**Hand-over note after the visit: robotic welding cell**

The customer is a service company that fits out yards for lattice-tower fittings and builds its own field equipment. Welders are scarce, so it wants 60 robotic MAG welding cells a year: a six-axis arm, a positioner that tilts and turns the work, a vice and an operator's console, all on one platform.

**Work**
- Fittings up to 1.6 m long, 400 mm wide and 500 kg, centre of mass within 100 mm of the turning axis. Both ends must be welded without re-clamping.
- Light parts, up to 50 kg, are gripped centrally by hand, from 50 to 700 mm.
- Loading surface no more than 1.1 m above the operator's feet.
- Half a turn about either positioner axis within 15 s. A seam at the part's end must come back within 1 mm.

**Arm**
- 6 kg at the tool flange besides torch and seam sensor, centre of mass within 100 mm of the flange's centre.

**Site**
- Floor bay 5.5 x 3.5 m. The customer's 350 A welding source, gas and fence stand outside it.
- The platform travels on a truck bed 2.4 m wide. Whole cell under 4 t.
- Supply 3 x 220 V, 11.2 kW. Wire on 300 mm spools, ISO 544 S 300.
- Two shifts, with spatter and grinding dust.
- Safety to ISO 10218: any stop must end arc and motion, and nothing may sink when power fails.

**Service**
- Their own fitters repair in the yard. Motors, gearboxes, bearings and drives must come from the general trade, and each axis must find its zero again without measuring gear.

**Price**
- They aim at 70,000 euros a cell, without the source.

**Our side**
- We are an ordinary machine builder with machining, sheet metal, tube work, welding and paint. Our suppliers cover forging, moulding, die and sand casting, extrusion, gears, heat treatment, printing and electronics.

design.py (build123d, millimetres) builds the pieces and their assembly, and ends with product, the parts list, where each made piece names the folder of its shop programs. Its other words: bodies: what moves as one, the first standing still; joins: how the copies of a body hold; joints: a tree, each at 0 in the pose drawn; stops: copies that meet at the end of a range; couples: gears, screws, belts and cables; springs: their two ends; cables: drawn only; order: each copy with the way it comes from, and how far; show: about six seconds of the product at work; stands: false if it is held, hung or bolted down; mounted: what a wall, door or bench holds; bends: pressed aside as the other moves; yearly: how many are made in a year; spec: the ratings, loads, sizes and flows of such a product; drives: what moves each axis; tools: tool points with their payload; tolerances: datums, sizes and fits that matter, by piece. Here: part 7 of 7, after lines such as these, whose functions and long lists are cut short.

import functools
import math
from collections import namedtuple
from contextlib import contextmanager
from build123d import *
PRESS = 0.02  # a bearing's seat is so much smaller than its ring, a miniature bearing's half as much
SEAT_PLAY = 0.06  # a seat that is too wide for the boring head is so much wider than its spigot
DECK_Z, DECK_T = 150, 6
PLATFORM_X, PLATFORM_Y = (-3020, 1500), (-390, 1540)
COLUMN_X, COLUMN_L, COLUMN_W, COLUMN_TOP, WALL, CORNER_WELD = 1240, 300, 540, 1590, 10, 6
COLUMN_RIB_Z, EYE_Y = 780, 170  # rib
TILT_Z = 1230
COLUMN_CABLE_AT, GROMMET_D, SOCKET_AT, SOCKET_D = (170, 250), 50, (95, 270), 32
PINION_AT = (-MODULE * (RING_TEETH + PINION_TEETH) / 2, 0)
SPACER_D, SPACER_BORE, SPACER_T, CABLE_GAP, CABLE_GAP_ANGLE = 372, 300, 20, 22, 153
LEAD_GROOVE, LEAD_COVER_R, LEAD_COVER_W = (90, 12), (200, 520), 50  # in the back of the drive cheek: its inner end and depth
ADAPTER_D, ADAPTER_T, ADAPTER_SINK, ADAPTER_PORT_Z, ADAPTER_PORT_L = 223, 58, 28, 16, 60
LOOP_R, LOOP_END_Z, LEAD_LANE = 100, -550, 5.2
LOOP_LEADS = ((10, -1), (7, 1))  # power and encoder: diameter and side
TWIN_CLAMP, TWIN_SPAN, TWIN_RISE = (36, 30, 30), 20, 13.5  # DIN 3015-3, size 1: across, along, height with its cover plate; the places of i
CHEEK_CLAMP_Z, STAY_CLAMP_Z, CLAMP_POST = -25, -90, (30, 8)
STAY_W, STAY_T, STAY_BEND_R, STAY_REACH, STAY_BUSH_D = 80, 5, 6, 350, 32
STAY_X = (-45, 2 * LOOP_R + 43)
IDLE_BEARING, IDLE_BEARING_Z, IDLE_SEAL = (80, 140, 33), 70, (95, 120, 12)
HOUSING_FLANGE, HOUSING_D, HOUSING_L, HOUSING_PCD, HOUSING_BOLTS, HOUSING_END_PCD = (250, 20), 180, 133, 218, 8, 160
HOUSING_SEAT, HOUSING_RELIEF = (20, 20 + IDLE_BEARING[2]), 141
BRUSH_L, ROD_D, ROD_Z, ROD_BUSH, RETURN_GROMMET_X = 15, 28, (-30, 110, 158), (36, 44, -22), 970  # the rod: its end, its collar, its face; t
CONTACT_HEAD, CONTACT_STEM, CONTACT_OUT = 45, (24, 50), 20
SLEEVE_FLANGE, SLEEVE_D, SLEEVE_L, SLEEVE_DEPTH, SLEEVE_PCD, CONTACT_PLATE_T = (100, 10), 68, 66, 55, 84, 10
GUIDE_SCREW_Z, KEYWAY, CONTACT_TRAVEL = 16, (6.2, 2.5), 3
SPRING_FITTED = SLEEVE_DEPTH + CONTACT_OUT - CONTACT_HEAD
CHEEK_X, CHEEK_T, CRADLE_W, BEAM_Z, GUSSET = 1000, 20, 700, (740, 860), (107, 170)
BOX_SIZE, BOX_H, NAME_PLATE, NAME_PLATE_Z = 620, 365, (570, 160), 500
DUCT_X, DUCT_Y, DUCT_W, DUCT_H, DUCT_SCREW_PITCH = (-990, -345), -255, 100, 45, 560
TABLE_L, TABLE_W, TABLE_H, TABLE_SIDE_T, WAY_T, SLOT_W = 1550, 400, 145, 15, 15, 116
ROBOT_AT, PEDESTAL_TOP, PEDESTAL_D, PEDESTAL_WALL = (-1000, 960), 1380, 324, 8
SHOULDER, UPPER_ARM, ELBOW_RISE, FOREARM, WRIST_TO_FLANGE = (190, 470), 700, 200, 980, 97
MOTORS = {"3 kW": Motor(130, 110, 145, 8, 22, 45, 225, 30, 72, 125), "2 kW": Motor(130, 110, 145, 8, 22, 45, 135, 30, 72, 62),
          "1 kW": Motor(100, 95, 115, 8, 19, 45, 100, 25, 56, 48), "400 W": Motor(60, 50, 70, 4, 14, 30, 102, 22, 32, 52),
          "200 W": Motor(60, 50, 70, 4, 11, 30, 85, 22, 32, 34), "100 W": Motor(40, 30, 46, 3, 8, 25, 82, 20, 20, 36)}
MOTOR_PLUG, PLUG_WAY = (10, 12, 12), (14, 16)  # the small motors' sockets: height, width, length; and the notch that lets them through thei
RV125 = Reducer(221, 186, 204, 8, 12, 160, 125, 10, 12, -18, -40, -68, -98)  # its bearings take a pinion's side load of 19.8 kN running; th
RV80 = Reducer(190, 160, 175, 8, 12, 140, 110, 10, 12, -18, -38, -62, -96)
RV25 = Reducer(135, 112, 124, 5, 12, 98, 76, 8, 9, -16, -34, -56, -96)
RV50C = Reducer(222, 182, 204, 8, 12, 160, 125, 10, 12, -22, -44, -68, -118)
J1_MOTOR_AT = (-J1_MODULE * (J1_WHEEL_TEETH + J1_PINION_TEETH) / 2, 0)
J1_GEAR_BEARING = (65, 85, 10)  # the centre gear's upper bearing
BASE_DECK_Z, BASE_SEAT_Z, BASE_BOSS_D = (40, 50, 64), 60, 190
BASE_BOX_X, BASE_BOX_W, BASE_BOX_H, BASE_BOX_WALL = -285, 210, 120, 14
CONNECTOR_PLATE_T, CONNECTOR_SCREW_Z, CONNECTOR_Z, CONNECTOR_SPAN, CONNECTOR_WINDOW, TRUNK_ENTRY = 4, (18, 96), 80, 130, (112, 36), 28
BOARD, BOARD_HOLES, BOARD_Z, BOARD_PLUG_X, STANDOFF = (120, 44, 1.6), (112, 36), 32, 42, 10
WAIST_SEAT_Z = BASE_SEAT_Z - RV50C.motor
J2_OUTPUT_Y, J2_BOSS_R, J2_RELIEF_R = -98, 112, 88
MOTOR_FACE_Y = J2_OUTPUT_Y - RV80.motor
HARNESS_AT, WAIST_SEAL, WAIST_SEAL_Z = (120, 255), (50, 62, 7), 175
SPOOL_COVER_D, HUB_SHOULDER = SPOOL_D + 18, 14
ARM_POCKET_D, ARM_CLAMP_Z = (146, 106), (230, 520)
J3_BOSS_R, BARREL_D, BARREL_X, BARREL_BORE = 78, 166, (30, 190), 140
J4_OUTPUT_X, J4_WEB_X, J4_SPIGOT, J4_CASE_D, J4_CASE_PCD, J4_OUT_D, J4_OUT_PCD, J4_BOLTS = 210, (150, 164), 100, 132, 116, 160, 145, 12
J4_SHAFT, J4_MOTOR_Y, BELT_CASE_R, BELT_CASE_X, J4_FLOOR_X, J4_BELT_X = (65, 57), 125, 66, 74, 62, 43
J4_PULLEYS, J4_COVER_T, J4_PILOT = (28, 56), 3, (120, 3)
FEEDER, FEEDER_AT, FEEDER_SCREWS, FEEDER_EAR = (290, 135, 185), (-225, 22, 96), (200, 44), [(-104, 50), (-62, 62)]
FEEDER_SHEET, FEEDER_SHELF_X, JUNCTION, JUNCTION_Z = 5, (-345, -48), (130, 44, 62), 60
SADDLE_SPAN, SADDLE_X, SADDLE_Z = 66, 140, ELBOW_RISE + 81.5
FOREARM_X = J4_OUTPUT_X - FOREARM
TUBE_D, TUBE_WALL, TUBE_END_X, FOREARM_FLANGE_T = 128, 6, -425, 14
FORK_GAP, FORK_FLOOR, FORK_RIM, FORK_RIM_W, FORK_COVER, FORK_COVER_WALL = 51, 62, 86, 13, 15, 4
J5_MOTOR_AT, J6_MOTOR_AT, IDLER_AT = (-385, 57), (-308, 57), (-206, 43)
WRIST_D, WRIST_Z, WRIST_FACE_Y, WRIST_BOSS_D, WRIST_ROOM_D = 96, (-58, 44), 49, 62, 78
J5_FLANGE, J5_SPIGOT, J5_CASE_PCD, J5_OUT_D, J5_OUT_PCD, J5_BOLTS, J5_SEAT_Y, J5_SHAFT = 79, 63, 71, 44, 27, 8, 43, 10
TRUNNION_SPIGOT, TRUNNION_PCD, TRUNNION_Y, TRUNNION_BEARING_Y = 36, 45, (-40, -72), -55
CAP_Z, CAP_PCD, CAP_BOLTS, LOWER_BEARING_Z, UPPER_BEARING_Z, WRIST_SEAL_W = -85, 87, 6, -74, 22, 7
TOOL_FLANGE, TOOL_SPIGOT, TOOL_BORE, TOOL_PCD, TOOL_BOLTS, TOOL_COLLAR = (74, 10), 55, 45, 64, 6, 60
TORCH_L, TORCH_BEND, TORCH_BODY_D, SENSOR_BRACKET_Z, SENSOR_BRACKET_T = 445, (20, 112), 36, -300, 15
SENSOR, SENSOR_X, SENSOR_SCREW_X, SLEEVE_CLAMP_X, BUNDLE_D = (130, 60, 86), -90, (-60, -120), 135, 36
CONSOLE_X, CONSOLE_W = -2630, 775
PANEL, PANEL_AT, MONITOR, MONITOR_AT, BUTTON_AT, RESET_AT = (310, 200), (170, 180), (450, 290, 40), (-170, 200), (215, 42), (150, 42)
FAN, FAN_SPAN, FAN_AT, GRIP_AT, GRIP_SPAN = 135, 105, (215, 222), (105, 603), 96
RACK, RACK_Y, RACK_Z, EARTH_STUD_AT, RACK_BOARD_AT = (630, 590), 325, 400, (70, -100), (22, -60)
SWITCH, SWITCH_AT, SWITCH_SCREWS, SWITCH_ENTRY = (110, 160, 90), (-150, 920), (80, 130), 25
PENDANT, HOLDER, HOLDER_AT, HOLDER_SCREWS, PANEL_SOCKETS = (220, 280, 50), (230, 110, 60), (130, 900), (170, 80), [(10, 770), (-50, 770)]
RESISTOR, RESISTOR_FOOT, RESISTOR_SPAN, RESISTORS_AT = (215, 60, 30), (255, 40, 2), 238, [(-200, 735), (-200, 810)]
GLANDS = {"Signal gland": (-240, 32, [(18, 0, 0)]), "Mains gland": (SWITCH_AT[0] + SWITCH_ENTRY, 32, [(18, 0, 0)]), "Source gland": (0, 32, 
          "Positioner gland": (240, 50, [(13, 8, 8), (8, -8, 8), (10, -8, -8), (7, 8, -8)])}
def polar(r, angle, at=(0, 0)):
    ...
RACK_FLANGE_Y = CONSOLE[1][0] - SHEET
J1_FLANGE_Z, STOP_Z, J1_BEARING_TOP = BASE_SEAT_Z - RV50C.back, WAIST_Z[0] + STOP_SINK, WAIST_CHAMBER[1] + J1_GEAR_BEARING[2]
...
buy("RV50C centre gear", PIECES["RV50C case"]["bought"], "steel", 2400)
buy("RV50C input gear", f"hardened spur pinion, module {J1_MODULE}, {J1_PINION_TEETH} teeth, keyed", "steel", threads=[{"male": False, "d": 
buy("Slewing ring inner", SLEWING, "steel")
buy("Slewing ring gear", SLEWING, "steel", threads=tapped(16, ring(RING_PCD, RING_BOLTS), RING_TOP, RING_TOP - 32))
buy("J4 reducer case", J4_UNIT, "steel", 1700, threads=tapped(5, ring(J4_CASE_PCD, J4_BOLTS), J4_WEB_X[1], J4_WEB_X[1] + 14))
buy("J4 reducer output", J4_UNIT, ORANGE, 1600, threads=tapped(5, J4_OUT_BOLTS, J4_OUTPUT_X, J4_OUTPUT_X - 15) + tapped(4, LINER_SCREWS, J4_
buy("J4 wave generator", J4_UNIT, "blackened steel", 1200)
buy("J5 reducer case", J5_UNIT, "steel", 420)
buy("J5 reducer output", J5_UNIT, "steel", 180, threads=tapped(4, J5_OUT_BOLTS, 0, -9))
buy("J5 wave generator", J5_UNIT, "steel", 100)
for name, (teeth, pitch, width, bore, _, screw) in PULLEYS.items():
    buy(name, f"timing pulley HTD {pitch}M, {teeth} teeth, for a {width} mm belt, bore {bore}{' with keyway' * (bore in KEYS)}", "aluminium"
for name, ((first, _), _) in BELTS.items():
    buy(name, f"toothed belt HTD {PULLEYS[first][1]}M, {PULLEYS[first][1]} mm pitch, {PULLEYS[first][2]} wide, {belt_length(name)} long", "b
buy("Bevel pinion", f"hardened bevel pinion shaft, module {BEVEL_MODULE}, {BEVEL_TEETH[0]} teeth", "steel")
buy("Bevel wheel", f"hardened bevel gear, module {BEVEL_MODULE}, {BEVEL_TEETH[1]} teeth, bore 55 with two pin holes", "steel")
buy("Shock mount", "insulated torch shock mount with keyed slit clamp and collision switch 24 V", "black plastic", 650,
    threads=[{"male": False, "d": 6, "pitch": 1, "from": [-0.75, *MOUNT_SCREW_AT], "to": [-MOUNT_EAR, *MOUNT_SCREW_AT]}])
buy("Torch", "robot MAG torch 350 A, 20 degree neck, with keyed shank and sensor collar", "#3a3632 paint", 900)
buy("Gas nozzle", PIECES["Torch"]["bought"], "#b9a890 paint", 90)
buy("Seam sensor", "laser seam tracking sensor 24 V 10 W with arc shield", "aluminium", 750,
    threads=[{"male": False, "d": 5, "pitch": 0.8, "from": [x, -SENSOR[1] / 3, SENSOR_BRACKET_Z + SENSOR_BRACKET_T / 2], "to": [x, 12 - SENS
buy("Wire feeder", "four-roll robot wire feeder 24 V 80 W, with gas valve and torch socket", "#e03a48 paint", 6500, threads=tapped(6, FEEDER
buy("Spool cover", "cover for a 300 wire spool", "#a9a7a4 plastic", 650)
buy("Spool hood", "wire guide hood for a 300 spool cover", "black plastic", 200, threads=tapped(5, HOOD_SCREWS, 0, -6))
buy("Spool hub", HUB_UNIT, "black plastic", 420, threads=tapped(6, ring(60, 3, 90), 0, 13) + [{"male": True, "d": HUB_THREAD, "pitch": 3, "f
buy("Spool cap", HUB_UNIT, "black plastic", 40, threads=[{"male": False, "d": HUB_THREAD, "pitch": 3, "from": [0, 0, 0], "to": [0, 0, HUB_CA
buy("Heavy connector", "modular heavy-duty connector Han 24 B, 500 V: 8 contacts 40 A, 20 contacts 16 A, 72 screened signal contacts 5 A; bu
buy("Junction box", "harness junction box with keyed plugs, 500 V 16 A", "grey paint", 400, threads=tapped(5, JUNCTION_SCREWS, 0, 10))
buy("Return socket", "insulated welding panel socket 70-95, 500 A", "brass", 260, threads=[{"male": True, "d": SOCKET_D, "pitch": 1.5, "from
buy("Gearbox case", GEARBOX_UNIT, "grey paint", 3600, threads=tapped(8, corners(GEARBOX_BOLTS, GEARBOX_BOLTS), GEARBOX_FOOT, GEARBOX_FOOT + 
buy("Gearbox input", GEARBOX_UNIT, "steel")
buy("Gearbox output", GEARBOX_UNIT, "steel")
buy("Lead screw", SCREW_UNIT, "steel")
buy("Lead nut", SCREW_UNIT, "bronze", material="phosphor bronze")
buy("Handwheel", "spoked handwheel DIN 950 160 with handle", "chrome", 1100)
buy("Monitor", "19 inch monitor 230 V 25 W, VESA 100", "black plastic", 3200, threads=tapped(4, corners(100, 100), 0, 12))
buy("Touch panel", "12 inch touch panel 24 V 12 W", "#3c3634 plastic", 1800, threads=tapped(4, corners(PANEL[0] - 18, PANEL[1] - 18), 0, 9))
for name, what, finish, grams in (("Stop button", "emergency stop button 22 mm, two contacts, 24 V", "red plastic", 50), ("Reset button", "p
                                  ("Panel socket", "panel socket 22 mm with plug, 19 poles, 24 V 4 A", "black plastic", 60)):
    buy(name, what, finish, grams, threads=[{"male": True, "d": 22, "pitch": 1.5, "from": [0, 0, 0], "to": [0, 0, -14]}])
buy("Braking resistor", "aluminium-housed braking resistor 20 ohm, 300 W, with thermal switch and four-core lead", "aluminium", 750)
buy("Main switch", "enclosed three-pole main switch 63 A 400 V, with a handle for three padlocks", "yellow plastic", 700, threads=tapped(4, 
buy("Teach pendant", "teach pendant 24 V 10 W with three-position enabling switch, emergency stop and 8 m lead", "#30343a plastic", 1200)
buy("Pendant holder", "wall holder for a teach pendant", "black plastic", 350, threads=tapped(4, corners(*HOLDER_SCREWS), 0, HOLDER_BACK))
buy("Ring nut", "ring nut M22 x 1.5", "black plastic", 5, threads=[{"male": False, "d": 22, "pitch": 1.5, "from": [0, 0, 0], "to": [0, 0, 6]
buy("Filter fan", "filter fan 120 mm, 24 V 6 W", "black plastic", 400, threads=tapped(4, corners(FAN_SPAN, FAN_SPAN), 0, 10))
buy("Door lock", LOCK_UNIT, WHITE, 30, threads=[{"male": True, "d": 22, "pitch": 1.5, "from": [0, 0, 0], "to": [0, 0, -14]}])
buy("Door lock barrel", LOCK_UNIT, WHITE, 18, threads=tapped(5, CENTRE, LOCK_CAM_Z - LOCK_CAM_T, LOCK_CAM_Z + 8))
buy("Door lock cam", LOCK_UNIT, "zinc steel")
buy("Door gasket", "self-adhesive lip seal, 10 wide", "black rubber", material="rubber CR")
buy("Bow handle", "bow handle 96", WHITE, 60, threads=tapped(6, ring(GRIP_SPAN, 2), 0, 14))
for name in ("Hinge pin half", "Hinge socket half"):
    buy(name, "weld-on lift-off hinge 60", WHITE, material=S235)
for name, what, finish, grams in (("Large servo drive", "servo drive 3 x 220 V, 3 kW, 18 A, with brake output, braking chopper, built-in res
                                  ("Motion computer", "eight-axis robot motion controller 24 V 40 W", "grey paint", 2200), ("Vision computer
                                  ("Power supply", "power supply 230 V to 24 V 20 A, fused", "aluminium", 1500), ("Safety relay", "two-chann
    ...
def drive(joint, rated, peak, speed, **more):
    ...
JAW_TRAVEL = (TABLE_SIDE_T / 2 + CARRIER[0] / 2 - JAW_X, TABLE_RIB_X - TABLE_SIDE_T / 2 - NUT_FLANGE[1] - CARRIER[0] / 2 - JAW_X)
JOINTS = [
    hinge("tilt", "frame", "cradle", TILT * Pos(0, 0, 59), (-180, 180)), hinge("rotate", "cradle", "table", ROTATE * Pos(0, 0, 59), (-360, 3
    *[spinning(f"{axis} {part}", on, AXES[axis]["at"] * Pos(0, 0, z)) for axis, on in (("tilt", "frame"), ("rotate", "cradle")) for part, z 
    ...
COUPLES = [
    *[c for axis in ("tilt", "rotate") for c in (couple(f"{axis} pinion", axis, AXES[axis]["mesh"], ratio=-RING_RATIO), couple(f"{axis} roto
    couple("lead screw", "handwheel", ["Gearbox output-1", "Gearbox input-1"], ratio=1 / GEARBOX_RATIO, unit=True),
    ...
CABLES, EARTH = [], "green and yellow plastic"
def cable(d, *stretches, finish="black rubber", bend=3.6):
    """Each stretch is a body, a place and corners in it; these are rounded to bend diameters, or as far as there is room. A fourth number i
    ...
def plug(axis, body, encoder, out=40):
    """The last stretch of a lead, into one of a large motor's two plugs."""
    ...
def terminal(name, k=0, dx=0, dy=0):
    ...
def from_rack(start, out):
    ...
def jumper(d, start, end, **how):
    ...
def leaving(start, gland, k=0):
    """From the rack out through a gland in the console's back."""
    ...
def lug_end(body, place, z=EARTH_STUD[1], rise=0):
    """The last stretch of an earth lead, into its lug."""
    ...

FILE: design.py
def console_wiring():
    drives = [(name, k) for name in ("Large servo drive", "Small servo drive") for k in range(4)]
    breaker, branch, control, contactor, supply, fuses, relay, motion, vision, io, strip = (functools.partial(terminal, name, 0) for name in (
        "Main breaker", "Drive breaker", "Control breaker", "Contactor", "Power supply", "Fuse block", "Safety relay", "Motion computer", "Vision computer", "IO module", "Terminal strip"))

    def off_the_platform(x, d):
        rear, lie = PLATFORM_Y[1], DECK_Z + d / 2
        return "frame", CELL, (x, 700, lie), (x, rear + 70, lie), (x, rear + 130, d / 2), (x, rear + 260, d / 2)

    switch, entry = on_back(SWITCH_AT), (-SWITCH[1] / 2 - 25, SWITCH[2] / 2)
    cable(18, ("frame", switch, (SWITCH_ENTRY, *entry), (SWITCH_ENTRY, 9 - SWITCH_AT[1], entry[1])), off_the_platform(CONSOLE_X + SWITCH_AT[0] - SWITCH_ENTRY, 18))
    cable(18, leaving(breaker(0, -10), "Mains gland"), ("frame", switch, (-SWITCH_ENTRY, -500, 130), (-SWITCH_ENTRY, -250, entry[1]), (-SWITCH_ENTRY, *entry)))
    x, _, ((d, dx, _), _) = GLANDS["Source gland"]
    cable(d, leaving(relay(6, -20), "Source gland"), off_the_platform(CONSOLE_X + x + dx, d))
    jumper(16, breaker(0, 12), contactor(0, -12))
    jumper(12, contactor(0, 14), branch(0, 14))
    jumper(8, breaker(0, 2), control(0, 14))
    jumper(6, breaker(0, -10), strip(-28, -4), finish=EARTH)
    cable(6, from_rack(strip(-20, -4), 165), lug_end("frame", RACK_EARTH, 0, 165), finish=EARTH)
    cable(6, from_rack(strip(-12, -4), 243), lug_end("frame", CABINET_EARTH, rise=60), finish=EARTH)
    cable(6, from_rack(strip(12, -4), 330), ("frame", CABINET_CLIP, (0, -272, EARTH_STUD[1] + 3), (0, 70, EARTH_STUD[1] + 3), (-15, 70, 380)), lug_end("door", DOOR_EARTH, rise=70), finish=EARTH)
    cable(6, leaving(strip(20, -4), "Source gland", 1), lug_end("frame", DECK_EARTH), finish=EARTH)
    for k, (name, n) in enumerate(drives):
        if k < 4:
            jumper(12, contactor(0, 8), terminal("Servo breaker", n, 0, -12))
        jumper(10 if k < 4 else 8, terminal("Servo breaker", n, 0, 14) if k < 4 else branch(0, -14), terminal(name, n, 0, -30))
        jumper(13 if k < 4 else 8, terminal(name, n, 0, -10), strip(8 * k - 28, 14))
        jumper(5, terminal(*drives[k - 1], 0, 36) if k else motion(-12, 20), terminal(name, n, 0, 20))
    for k, place in enumerate(RESISTOR_PLACES):
        end, out = RESISTOR[0] / 2, 245 + 15 * k
        cable(8, from_rack(terminal("Large servo drive", k, 0, 6), out), ("frame", place, (end + 32, 0, out + RACK_FLANGE_Y - RACK_Y), (end + 32, 0, 20), (end, 0, 20)))
    jumper(6, control(0, -14), supply(0, -24))
    jumper(8, supply(0, 20), fuses(0, 16))
    for start, end in ((fuses(-6, 10), motion(12, 20)), (fuses(-6, 4), vision(0, 20)), (fuses(6, 10), relay(-6, 16)), (fuses(-6, -2), io(12, 10)), (fuses(6, -14), strip(0, 6)), (fuses(6, 4), relay(6, 16)),
                       (relay(-6, -12), contactor(0, 0)), (relay(0, 22), terminal("Small servo drive", 3, 0, 36)), (io(12, 0), relay(-6, -20)), (relay(6, -12), strip(8, 6)),
                       (motion(12, 0), vision(-8, 0)), (motion(12, -20), io(-12, 10)), (io(12, -10), strip(-24, 6)), (vision(8, -20), strip(24, 6))):
        jumper(5, start, end)
    cable(4, ("frame", RACK_BOARD, (BOARD_PLUG_X, 0, STANDOFF + BOARD[2]), (BOARD_PLUG_X, 0, 150)), ("frame", RACK_FACE, (*strip(-16, 6)[:2], 150), strip(-16, 6)))
    for start, at, depth in ((relay(-6, 8), BUTTON_AT, 45), (relay(-6, 0), RESET_AT, 45), (motion(-12, 0), (PANEL_AT[0] - 40, PANEL_AT[1]), 45), (fuses(0, -2), PANEL_AT, 45),
                             (vision(-8, 20), (MONITOR_AT[0] + 4, MONITOR_AT[1]), 0), (control(0, -4), (MONITOR_AT[0] - 4, MONITOR_AT[1]), 0)):
        cable(6, (*from_rack(start, 235), (start[0], 290, 235)), ("frame", DESK_SLOPE, (*at, -90), (*at, -depth)))
    pendant, guard = PANEL_SOCKETS
    for start, at, dx in ((relay(6, 8), pendant, -5), (motion(0, 10), pendant, 0), (fuses(0, -10), pendant, 5), (relay(6, 0), guard, 0)):
        cable(5, from_rack(start, 225), ("frame", on_back(at), (dx, 0, -265), (dx, 0, -20)))
    cable(9, ("frame", on_back(pendant), (0, 0, 45), (0, 0, 95), (0, -430, 60)), ("frame", PENDANT_PLACE, (0, -510, PENDANT[2] / 2), (0, 0, PENDANT[2] / 2)), bend=5)
    for side in (-1, 1):
        x = CONSOLE_X + side * (CONSOLE_W / 2 - 36)
        cable(5, (*from_rack(fuses(6 * side, -8), 215), (side * 300, -150, 215)), ("frame", CELL, (x - side * 40, FAN_AT[0] - 30, DECK_Z + FAN_AT[1] + 10), (x, FAN_AT[0] - 10, DECK_Z + FAN_AT[1])))


def positioner_wiring():
    strip = functools.partial(terminal, "Terminal strip", 0)
    y, z = COLUMN_CABLE_AT

    def into_column(k, d, x):
        _, dy, dz = GLANDS["Positioner gland"][2][k]
        lie = DECK_Z + d / 2
        return leaving(strip(16 * k - 24, -14), "Positioner gland", k), ("frame", CELL, (-2200, 560 + 16 * k, lie), (-1900, 330 + 16 * k, lie), (-1720, y + dy, lie), (-1560, y + dy, z + dz), (x, y + dy, z + dz), (x, y + dy, COLUMN_RIB_Z + 60))

    cable(13, *into_column(0, 13, -1270), ("frame", CELL, (-1270, 200, TILT_Z + PINION_AT[0])), plug("tilt", "frame", False, 52))
    cable(8, *into_column(1, 8, -1305), ("frame", CELL, (-1305, 125, TILT_Z + PINION_AT[0] + 50)), plug("tilt", "frame", True, 50))
    for k, (d, side) in enumerate(LOOP_LEADS, 2):
        near, apart, mouth = LEAD_LANE * side, TWIN_SPAN / 2 * side, TWIN_CLAMP[1] / 2 + 10
        slot = TILT * Rot(0, 0, CABLE_GAP_ANGLE)
        sunk, proud, held = RING_TOP + SPACER_T + LEAD_GROOVE[1] / 2, RING_TOP + SPACER_T - 8, STAY_X[1] - STAY_T - TWIN_RISE
        lane, low, across = DUCT_Y + 8 + near, BEAM_Z[0] - 28, STAY_CLAMP_Z + 55 - apart
        loop = [(held, -apart, STAY_CLAMP_Z - mouth), (2 * LOOP_R, -near, mouth - STAY_REACH), (2 * LOOP_R, -near, LOOP_END_Z), (0, -near, LOOP_END_Z)]
        cable(d, *into_column(k, d, -1240 + 25 * side), ("frame", TILT, (0, apart - y, -110 + 25 * side), (held, apart - y, across), (held, -apart, across), *[(*at, LOOP_R) for at in loop]),
              ("cradle", slot, (0, apart, CHEEK_CLAMP_Z - TWIN_CLAMP[1] / 2, LOOP_R), (0, apart, proud), (LEAD_GROOVE[0], near, proud), (LEAD_GROOVE[0] + 45, near, sunk), (595, near, sunk)),
              ("cradle", CELL, (-CHEEK_X + 60, lane, low), (-BOX_SIZE / 2 + 78 + 50 * (side > 0), lane, low)), plug("rotate", "cradle", side > 0, 60))
    low = BEAM_Z[0]
    middle, x = sum(BEAM_Z) / 2, IDLE.position.X + ROD_Z[0] - 9
    cable(16, ("cradle", CELL, (62, 0, low - 4), (170, 0, low - 4), (270, 0, middle), (RETURN_GROMMET_X, 0, middle), (RETURN_GROMMET_X, 0, TILT_Z - 250), (x, 0, TILT_Z - 130), (x, 0, TILT_Z - 62)), bend=3.2)
    x = HOUSING.position.X + HOUSING_L + CONTACT_PLATE_T + CONTACT_HEAD + CONTACT_STEM[1] - CONTACT_OUT + 9
    cable(16, ("frame", CELL, (x, 0, TILT_Z - 62), (x, 0, 600), (COLUMN_X + SOCKET_AT[0], 60, SOCKET_AT[1]), (COLUMN_X + SOCKET_AT[0], COLUMN_W / 2 - 42, SOCKET_AT[1])))


def arm_wiring():
    hood = BASE_BOX_X - CONNECTOR_PLATE_T - 58
    for d, gland, side, bow in ((24, "Trunk gland", -1, (-2400, 800)), (18, "Signal gland", 1, (-2750, 1000))):
        lie, lane = DECK_Z + d / 2, ROBOT_AT[1] - hood + 30 * (side > 0)
        cable(d, leaving(terminal("Terminal strip", 0, 14 * side, -2), gland), ("frame", CELL, (*bow, lie), (-1900, lane, lie), (ROBOT_AT[0] + side * TRUNK_ENTRY, lane, lie)),
              ("frame", ARM, *[(hood, side * TRUNK_ENTRY, -600)] * (side > 0), (hood, side * TRUNK_ENTRY, CONNECTOR_Z - 40)))

    def up_the_guide(k, z):
        x, y = polar(12.5, 60 * k)
        lane = (3, 33, 45, -9, -45, -33)[k]
        return ("frame", ARM, (BASE_BOX_X + 13, lane, 72), (-243, lane, 72), (-228, lane, 8), (-120, lane, 8), (x, y, 8)), ("waist", ARM, (x, y, z))

    cable(10, *up_the_guide(3, 250), ("waist", ARM, (-12, -100, 250), (-231, -100, 250)), plug("J1", "waist", False))
    cable(6, *up_the_guide(4, 331), ("waist", ARM, (-12, -90, 331), (-216, -90, 331)), plug("J1", "waist", True))
    cable(10, *up_the_guide(1, 290), ("waist", ARM, (100, 60, 290)), plug("J2", "waist", False, 70))
    cable(6, *up_the_guide(2, 345), ("waist", ARM, (110, 100, 360)), plug("J2", "waist", True, 30))
    x, z = HARNESS_AT
    for k, side in ((0, 1), (5, -1)):
        s = 7 * side
        cable(11, *up_the_guide(k, z + s), ("waist", ARM, (x + s, -12, z + s), (x + s, -215, z + s)), ("upper arm", UPPER, (s, -250, -130), (s, -250, 0), (s, -140, 0), (s, -133, UPPER_ARM), (s, -215, UPPER_ARM)),
              ("elbow", ELBOW, (-150 + 2 * s, -205, -25), (FEEDER_AT[0] + 2 * s, 30, -25), (FEEDER_AT[0] + 2 * s, 30, JUNCTION_Z - JUNCTION[1] / 2)))
    front, left, under = FEEDER_AT[0] + JUNCTION[0] / 2, MOTOR_FACE_Y + FEEDER_SHEET + JUNCTION[2], JUNCTION_Z - JUNCTION[1] / 2
    cable(8, ("elbow", ELBOW, (front - 15, 43, under), (front - 15, 43, 0)), plug("J3", "elbow", False, 20))
    cable(6, ("elbow", ELBOW, (front - 15, left, 48), (front - 15, 111, 48)), plug("J3", "elbow", True))
    cable(6, ("elbow", ELBOW, (FEEDER_AT[0] - 55, 14, under), (FEEDER_AT[0] - 55, 14, -2)), lug_end("elbow", FEEDER_EARTH), finish=EARTH, bend=2.7)
    for d, z, encoder in ((8, 72, False), (6, 60, True)):
        x, socket = J4_FLOOR_X - small_plug_z("400 W", encoder), ELBOW_RISE - MOTORS["400 W"].flange / 2 - MOTOR_PLUG[0]
        cable(d, ("elbow", ELBOW, (front - 40, left, z), (front - 40, 135, z), (-20, 140, z + 10), (x, J4_MOTOR_Y, z + 20), (x, J4_MOTOR_Y, socket)))
    j5, j6 = (1, "200 W", J5_MOTOR_AT), (-1, "100 W", J6_MOTOR_AT)
    for k, ((side, size, at), encoder) in enumerate(((j5, True), (j6, False), (j5, False), (j6, True))):
        end = at[0] + side * (MOTORS[size].flange + MOTOR_PLUG[0]) / 2, side * (FORK_FLOOR + small_plug_z(size, encoder)), at[1] - MOTOR_PLUG[1] / 2
        y, z = polar(20, (200, 235, 305, 340)[k])
        lane = 20 + 9 * k
        cable(5, ("elbow", ELBOW, (front, lane, 76), (-18, lane, 76), (-18, y, ELBOW_RISE + z), (BARREL_X[0] + 40, y, ELBOW_RISE + z)),
              ("forearm", WRIST, (FOREARM_X + 60, y, z), (TUBE_END_X - 60, 2.2 * y, -8), (end[0] - 40, end[1], 4), (*end[:2], 4), end))
    board = BASE_BOX_X + STANDOFF + BOARD[2]
    cable(4, ("frame", ARM, (board, BOARD_PLUG_X, BOARD_Z), (board + 22, BOARD_PLUG_X, BOARD_Z), (board + 22, 18, BOARD_Z + 14), (board + 22, 18, CONNECTOR_Z + 8), (BASE_BOX_X + 13, 18, CONNECTOR_Z + 8)))


def dress_pack():
    (y, z), lie = COLUMN_CABLE_AT, DECK_Z + BUNDLE_D / 2
    feeder_right, feeder_rear = FEEDER_AT[1] - FEEDER[1] / 2, FEEDER_AT[0] - FEEDER[0] / 2
    cable(BUNDLE_D, ("frame", CELL, (-1215, PLATFORM_Y[1] + 200, 20), (-1215, y, 20), (-1215, y, z), (-1040, y, z), (-860, y + 10, lie), (-690, y + 10, lie), (-690, 420, lie), (-950, 420, lie),
                     (-950, y + 30, lie + BUNDLE_D + 10), (-700, y + 30, lie + BUNDLE_D), (-760, 540, lie + BUNDLE_D), (-1230, 560, lie), (-1270, 740, 520)),
          ("waist", ARM, (200, -265, -20), (100, -260, 230), (300, -275, 340), (250, -225, 560)), ("upper arm", ARM_OUTSIDE, (0, ARM_CLAMP_Z[0] - 50, 24), (0, ARM_CLAMP_Z[1] + 60, 24)),
          ("elbow", ELBOW, (110, -215, 60), (20, -240, 200), (-250, -230, 170), (-250, feeder_right, 170)), finish="#6b6052 rubber", bend=6)
    clamp = SENSOR_BRACKET_Z + SENSOR_BRACKET_T + 24
    cable(BUNDLE_D, ("elbow", ELBOW, (-130, feeder_right, 245), (-130, -170, 245), (SADDLE_X, -160, SADDLE_Z + 24), (SADDLE_X, 112, SADDLE_Z + 24)),
          ("forearm", WRIST, (-600, 98, 12), (-420, 130, -20), (-290, 135, 25), (-185, 108, 108), (60, 72, 88)), ("flange", TOOL, (100, 10, -40), (SLEEVE_CLAMP_X, 0, clamp + 90), (SLEEVE_CLAMP_X, 0, clamp + 6)), finish="#d8d2c8 rubber", bend=5)
    top = SENSOR_Z + SENSOR[2] + 28
    for k, (x, y) in enumerate(SENSOR_PLUGS):
        cable(6, ("flange", TOOL, (SLEEVE_CLAMP_X, 6 * k - 3, clamp + 6), (SLEEVE_CLAMP_X - 45, 6 * k - 3, clamp + 6), (60, 44 + 7 * k, clamp + 20), (0, 46 + 7 * k, top + 30 + 7 * k), (x, y, top + 30 + 7 * k), (x, y, top)))
    cable(5, ("flange", TOOL, (SLEEVE_CLAMP_X, -9, clamp + 6), (50, -6, clamp + 20), (60, 0, -100), (28, 0, -100)))
    cable(26, ("elbow", ELBOW, (FEEDER_AT[0] + FEEDER[0] / 2 + 30, 0, ELBOW_RISE), (BARREL_X[1] + 80, 0, ELBOW_RISE + 2)), ("forearm", WRIST, (TUBE_END_X - 40, 0, -8), (-300, 0, -56), (-168, 0, -56)),
          ("wrist", WRIST, (-162, 0, 134), (0, 0, 134)), ("flange", TOOL, (0, 0, -MOUNT_SOCKET)), bend=3.2)  # its bow reaches round under the wrist when the torch is bent fully up
    for d, x, y in ((12, -240, 66), (10, -270, 44)):
        cable(d, ("elbow", ELBOW, (x, 50, JUNCTION_Z - JUNCTION[1] / 2), (x, 70, -35), (-435, 100, -20), (-430, y, 170), (feeder_rear, y, 170)), bend=5)
    inlet = (FEEDER_AT[1] + 20, FEEDER_AT[2] + 40)
    cable(10, ("waist", SPOOL, (*polar(SPOOL_COVER_D / 2 + 22, 108), 50), (*polar(SPOOL_COVER_D / 2 + 140, 102), 40)), ("waist", ARM, (-500, -190, 860)), ("upper arm", UPPER, (-830, -300, 690)),
          ("elbow", ELBOW, (feeder_rear - 150, *inlet), (feeder_rear - 20, *inlet)), finish="#4a8ac0 plastic", bend=15)  # its loop spans the 1,365 between hood and inlet at full reach


for stage in (console_wiring, positioner_wiring, arm_wiring, dress_pack):
    stage()

# The seats of reducers and bearings: diameter, and a point on the axis. The first are drawn wide and held to JS8, the others are H7; a motor's seat is cut in one set-up with its reducer's
WIDE_SEATS = {"Arm base": [(RV50C.out, 0, 0, BASE_SEAT_Z + 2)],
              "Waist": [(RV50C.spigot, 0, 0, J1_FLANGE_Z + 10), (MOTORS["2 kW"].pilot, *J1_MOTOR_AT, WAIST_SEAT_Z - 3)], "Forearm": [(J4_PILOT[0], FOREARM_X + 2, 0, 0)],
              "Upper arm": [(unit.out, x, J2_OUTPUT_Y + 2, z) for unit, (x, z) in zip((RV80, RV25), ARM_HUBS)], "Elbow": [(RV25.spigot, 0, J3_CASE_Y + 10, 0)]}
CLOSE_SEATS = {"Motor adapter": [(RV125.spigot, 0, 0, ADAPTER_T - 10), (MOTORS["2 kW"].pilot, 0, 0, 10)],
               "Waist": [(RV80.spigot, SHOULDER[0], J2_CASE_Y + 10, SHOULDER[1]), (MOTORS["2 kW"].pilot, SHOULDER[0], MOTOR_FACE_Y - 4, SHOULDER[1]), (J1_GEAR_BEARING[1] - PRESS, 0, 0, J1_BEARING_TOP - 4)],
               "Bearing housing": [(IDLE_BEARING[1] - PRESS, 0, 0, sum(HOUSING_SEAT) / 2)], "Elbow": [(J4_SPIGOT, sum(J4_WEB_X) / 2, *J4_AT)],
               "Forearm": [(J5_SPIGOT, 0, FORK_GAP + 5, 0), (RING_SEAT, 0, TRUNNION_BEARING_Y - 4, 0)], "Wrist": [(RING_SEAT, 0, 0, UPPER_BEARING_Z + 4), (TRUNNION_SPIGOT, 0, 3 - WRIST_FACE_Y, 0)],
               "Wrist cap": [(RING_SEAT, 0, 0, LOWER_BEARING_Z + 4)], "Tool flange": [(TOOL_BORE, 0, 0, -WRIST_TO_FLANGE)]}


def seats(name):
    return [{"at": list(at), "ra": 1.6, "d": d + play, "size": size} for table, play, size in ((WIDE_SEATS, SEAT_PLAY, "JS8"), (CLOSE_SEATS, 0, "H7")) for d, *at in table.get(name, ())]


product = {
    "name": "Robotic welding cell: six-axis industrial robot arm with two-axis positioner",
    "yearly": 60,
    "pieces": PIECES,
    "bodies": BODIES,
    "joins": JOINS,
    "joints": JOINTS,
    "couples": COUPLES,
    "stops": [{"joint": body, "at": end, "between": pair} for k, (body, rib) in enumerate((("left jaw", 1), ("right jaw", 3)))
              for end, pair in zip(JAW_TRAVEL, ([f"Nut carrier-{k + 1}", "Table rib-2"], [f"Lead nut-{k + 1}", f"Table rib-{rib}"]))]
             + [{"joint": name, "at": end, "between": pair} for (name, *_, brush, plunger, guide), stud in zip(CONTACTS, ("Return stud-1", "Return rod-1")) for end, pair in ((0, [brush, stud]), (CONTACT_TRAVEL, [plunger, guide]))]
             + [{"joint": "lock", "at": end, "between": ["Door lock barrel-1", "Door lock-1"]} for end in (0, 90)],
    "bends": [["Door gasket-1", "Console front-1"]],
    "springs": [{"copy": spring, "from": [on, point(place, 0, 0, SLEEVE_DEPTH)], "to": [name, point(place, 0, 0, SLEEVE_DEPTH - SPRING_FITTED)]} for name, on, place, spring, *_ in CONTACTS],
    "drives": [drive("J1", 490, 1225, 172), drive("J2", 765, 1960, 139), drive("J3", 245, 612, 259), drive("J4", 76, 216, 294), drive("J5", 31, 70, 294), drive("J6", 11, 20, 427, **{"with": "J5"}),
               drive("tilt", 3400, 4700, 17), drive("rotate", 2800, 4700, 24)],  # J6, tilt and rotate are limited to what belt and pinion bear
    # The peaks are for emergency stops. At full stretch J2 ramps in 0.35 s, which tilts J1's bearing with 1,600 of the 1,764 N m that it bears running
    # The arm's 6 kg come on top of the torch and sensor that are drawn
    "tools": [{"on": "Tool flange-1", "at": point(TOOL, 0, 0, 0), "payload_kg": 6}, {"on": "Table way-1", "at": point(TABLE, 0, SLOT_W / 2, TABLE_H + WAY_T), "payload_kg": 500}],
    "cables": CABLES,
    "order": STEPS[0],
    "show": [{"move": {"J1": 46, "J2": 15, "J3": 5, "J5": -20, "rotate": 45}, "seconds": 1.5},
             {"move": {"J2": 27, "J3": 13, "J4": 15, "J5": -40, "J6": 90, "tilt": 25}, "seconds": 1.2},
             {"move": {"J1": 38, "J2": 31, "J3": 6, "J4": -15, "J6": -130, "rotate": 180}, "seconds": 1.8},
             {"move": {"J1": 0, "J2": 0, "J3": 0, "J4": 0, "J5": 0, "J6": 0, "tilt": 0, "rotate": 360}, "seconds": 1.8}],
    "tolerances": {name: {"general": "ISO 2768-mK", "features": seats(name)} for name in {**WIDE_SEATS, **CLOSE_SEATS}},
    "stands": False,
    "mounted": [name for name in BODIES["frame"] if name.startswith(("Floor pad", "Step leg"))],  # the pads are anchored, the step only stands on the floor
    "spec": {"grams": 3400000, "volts": 220, "watts": 11200},
}
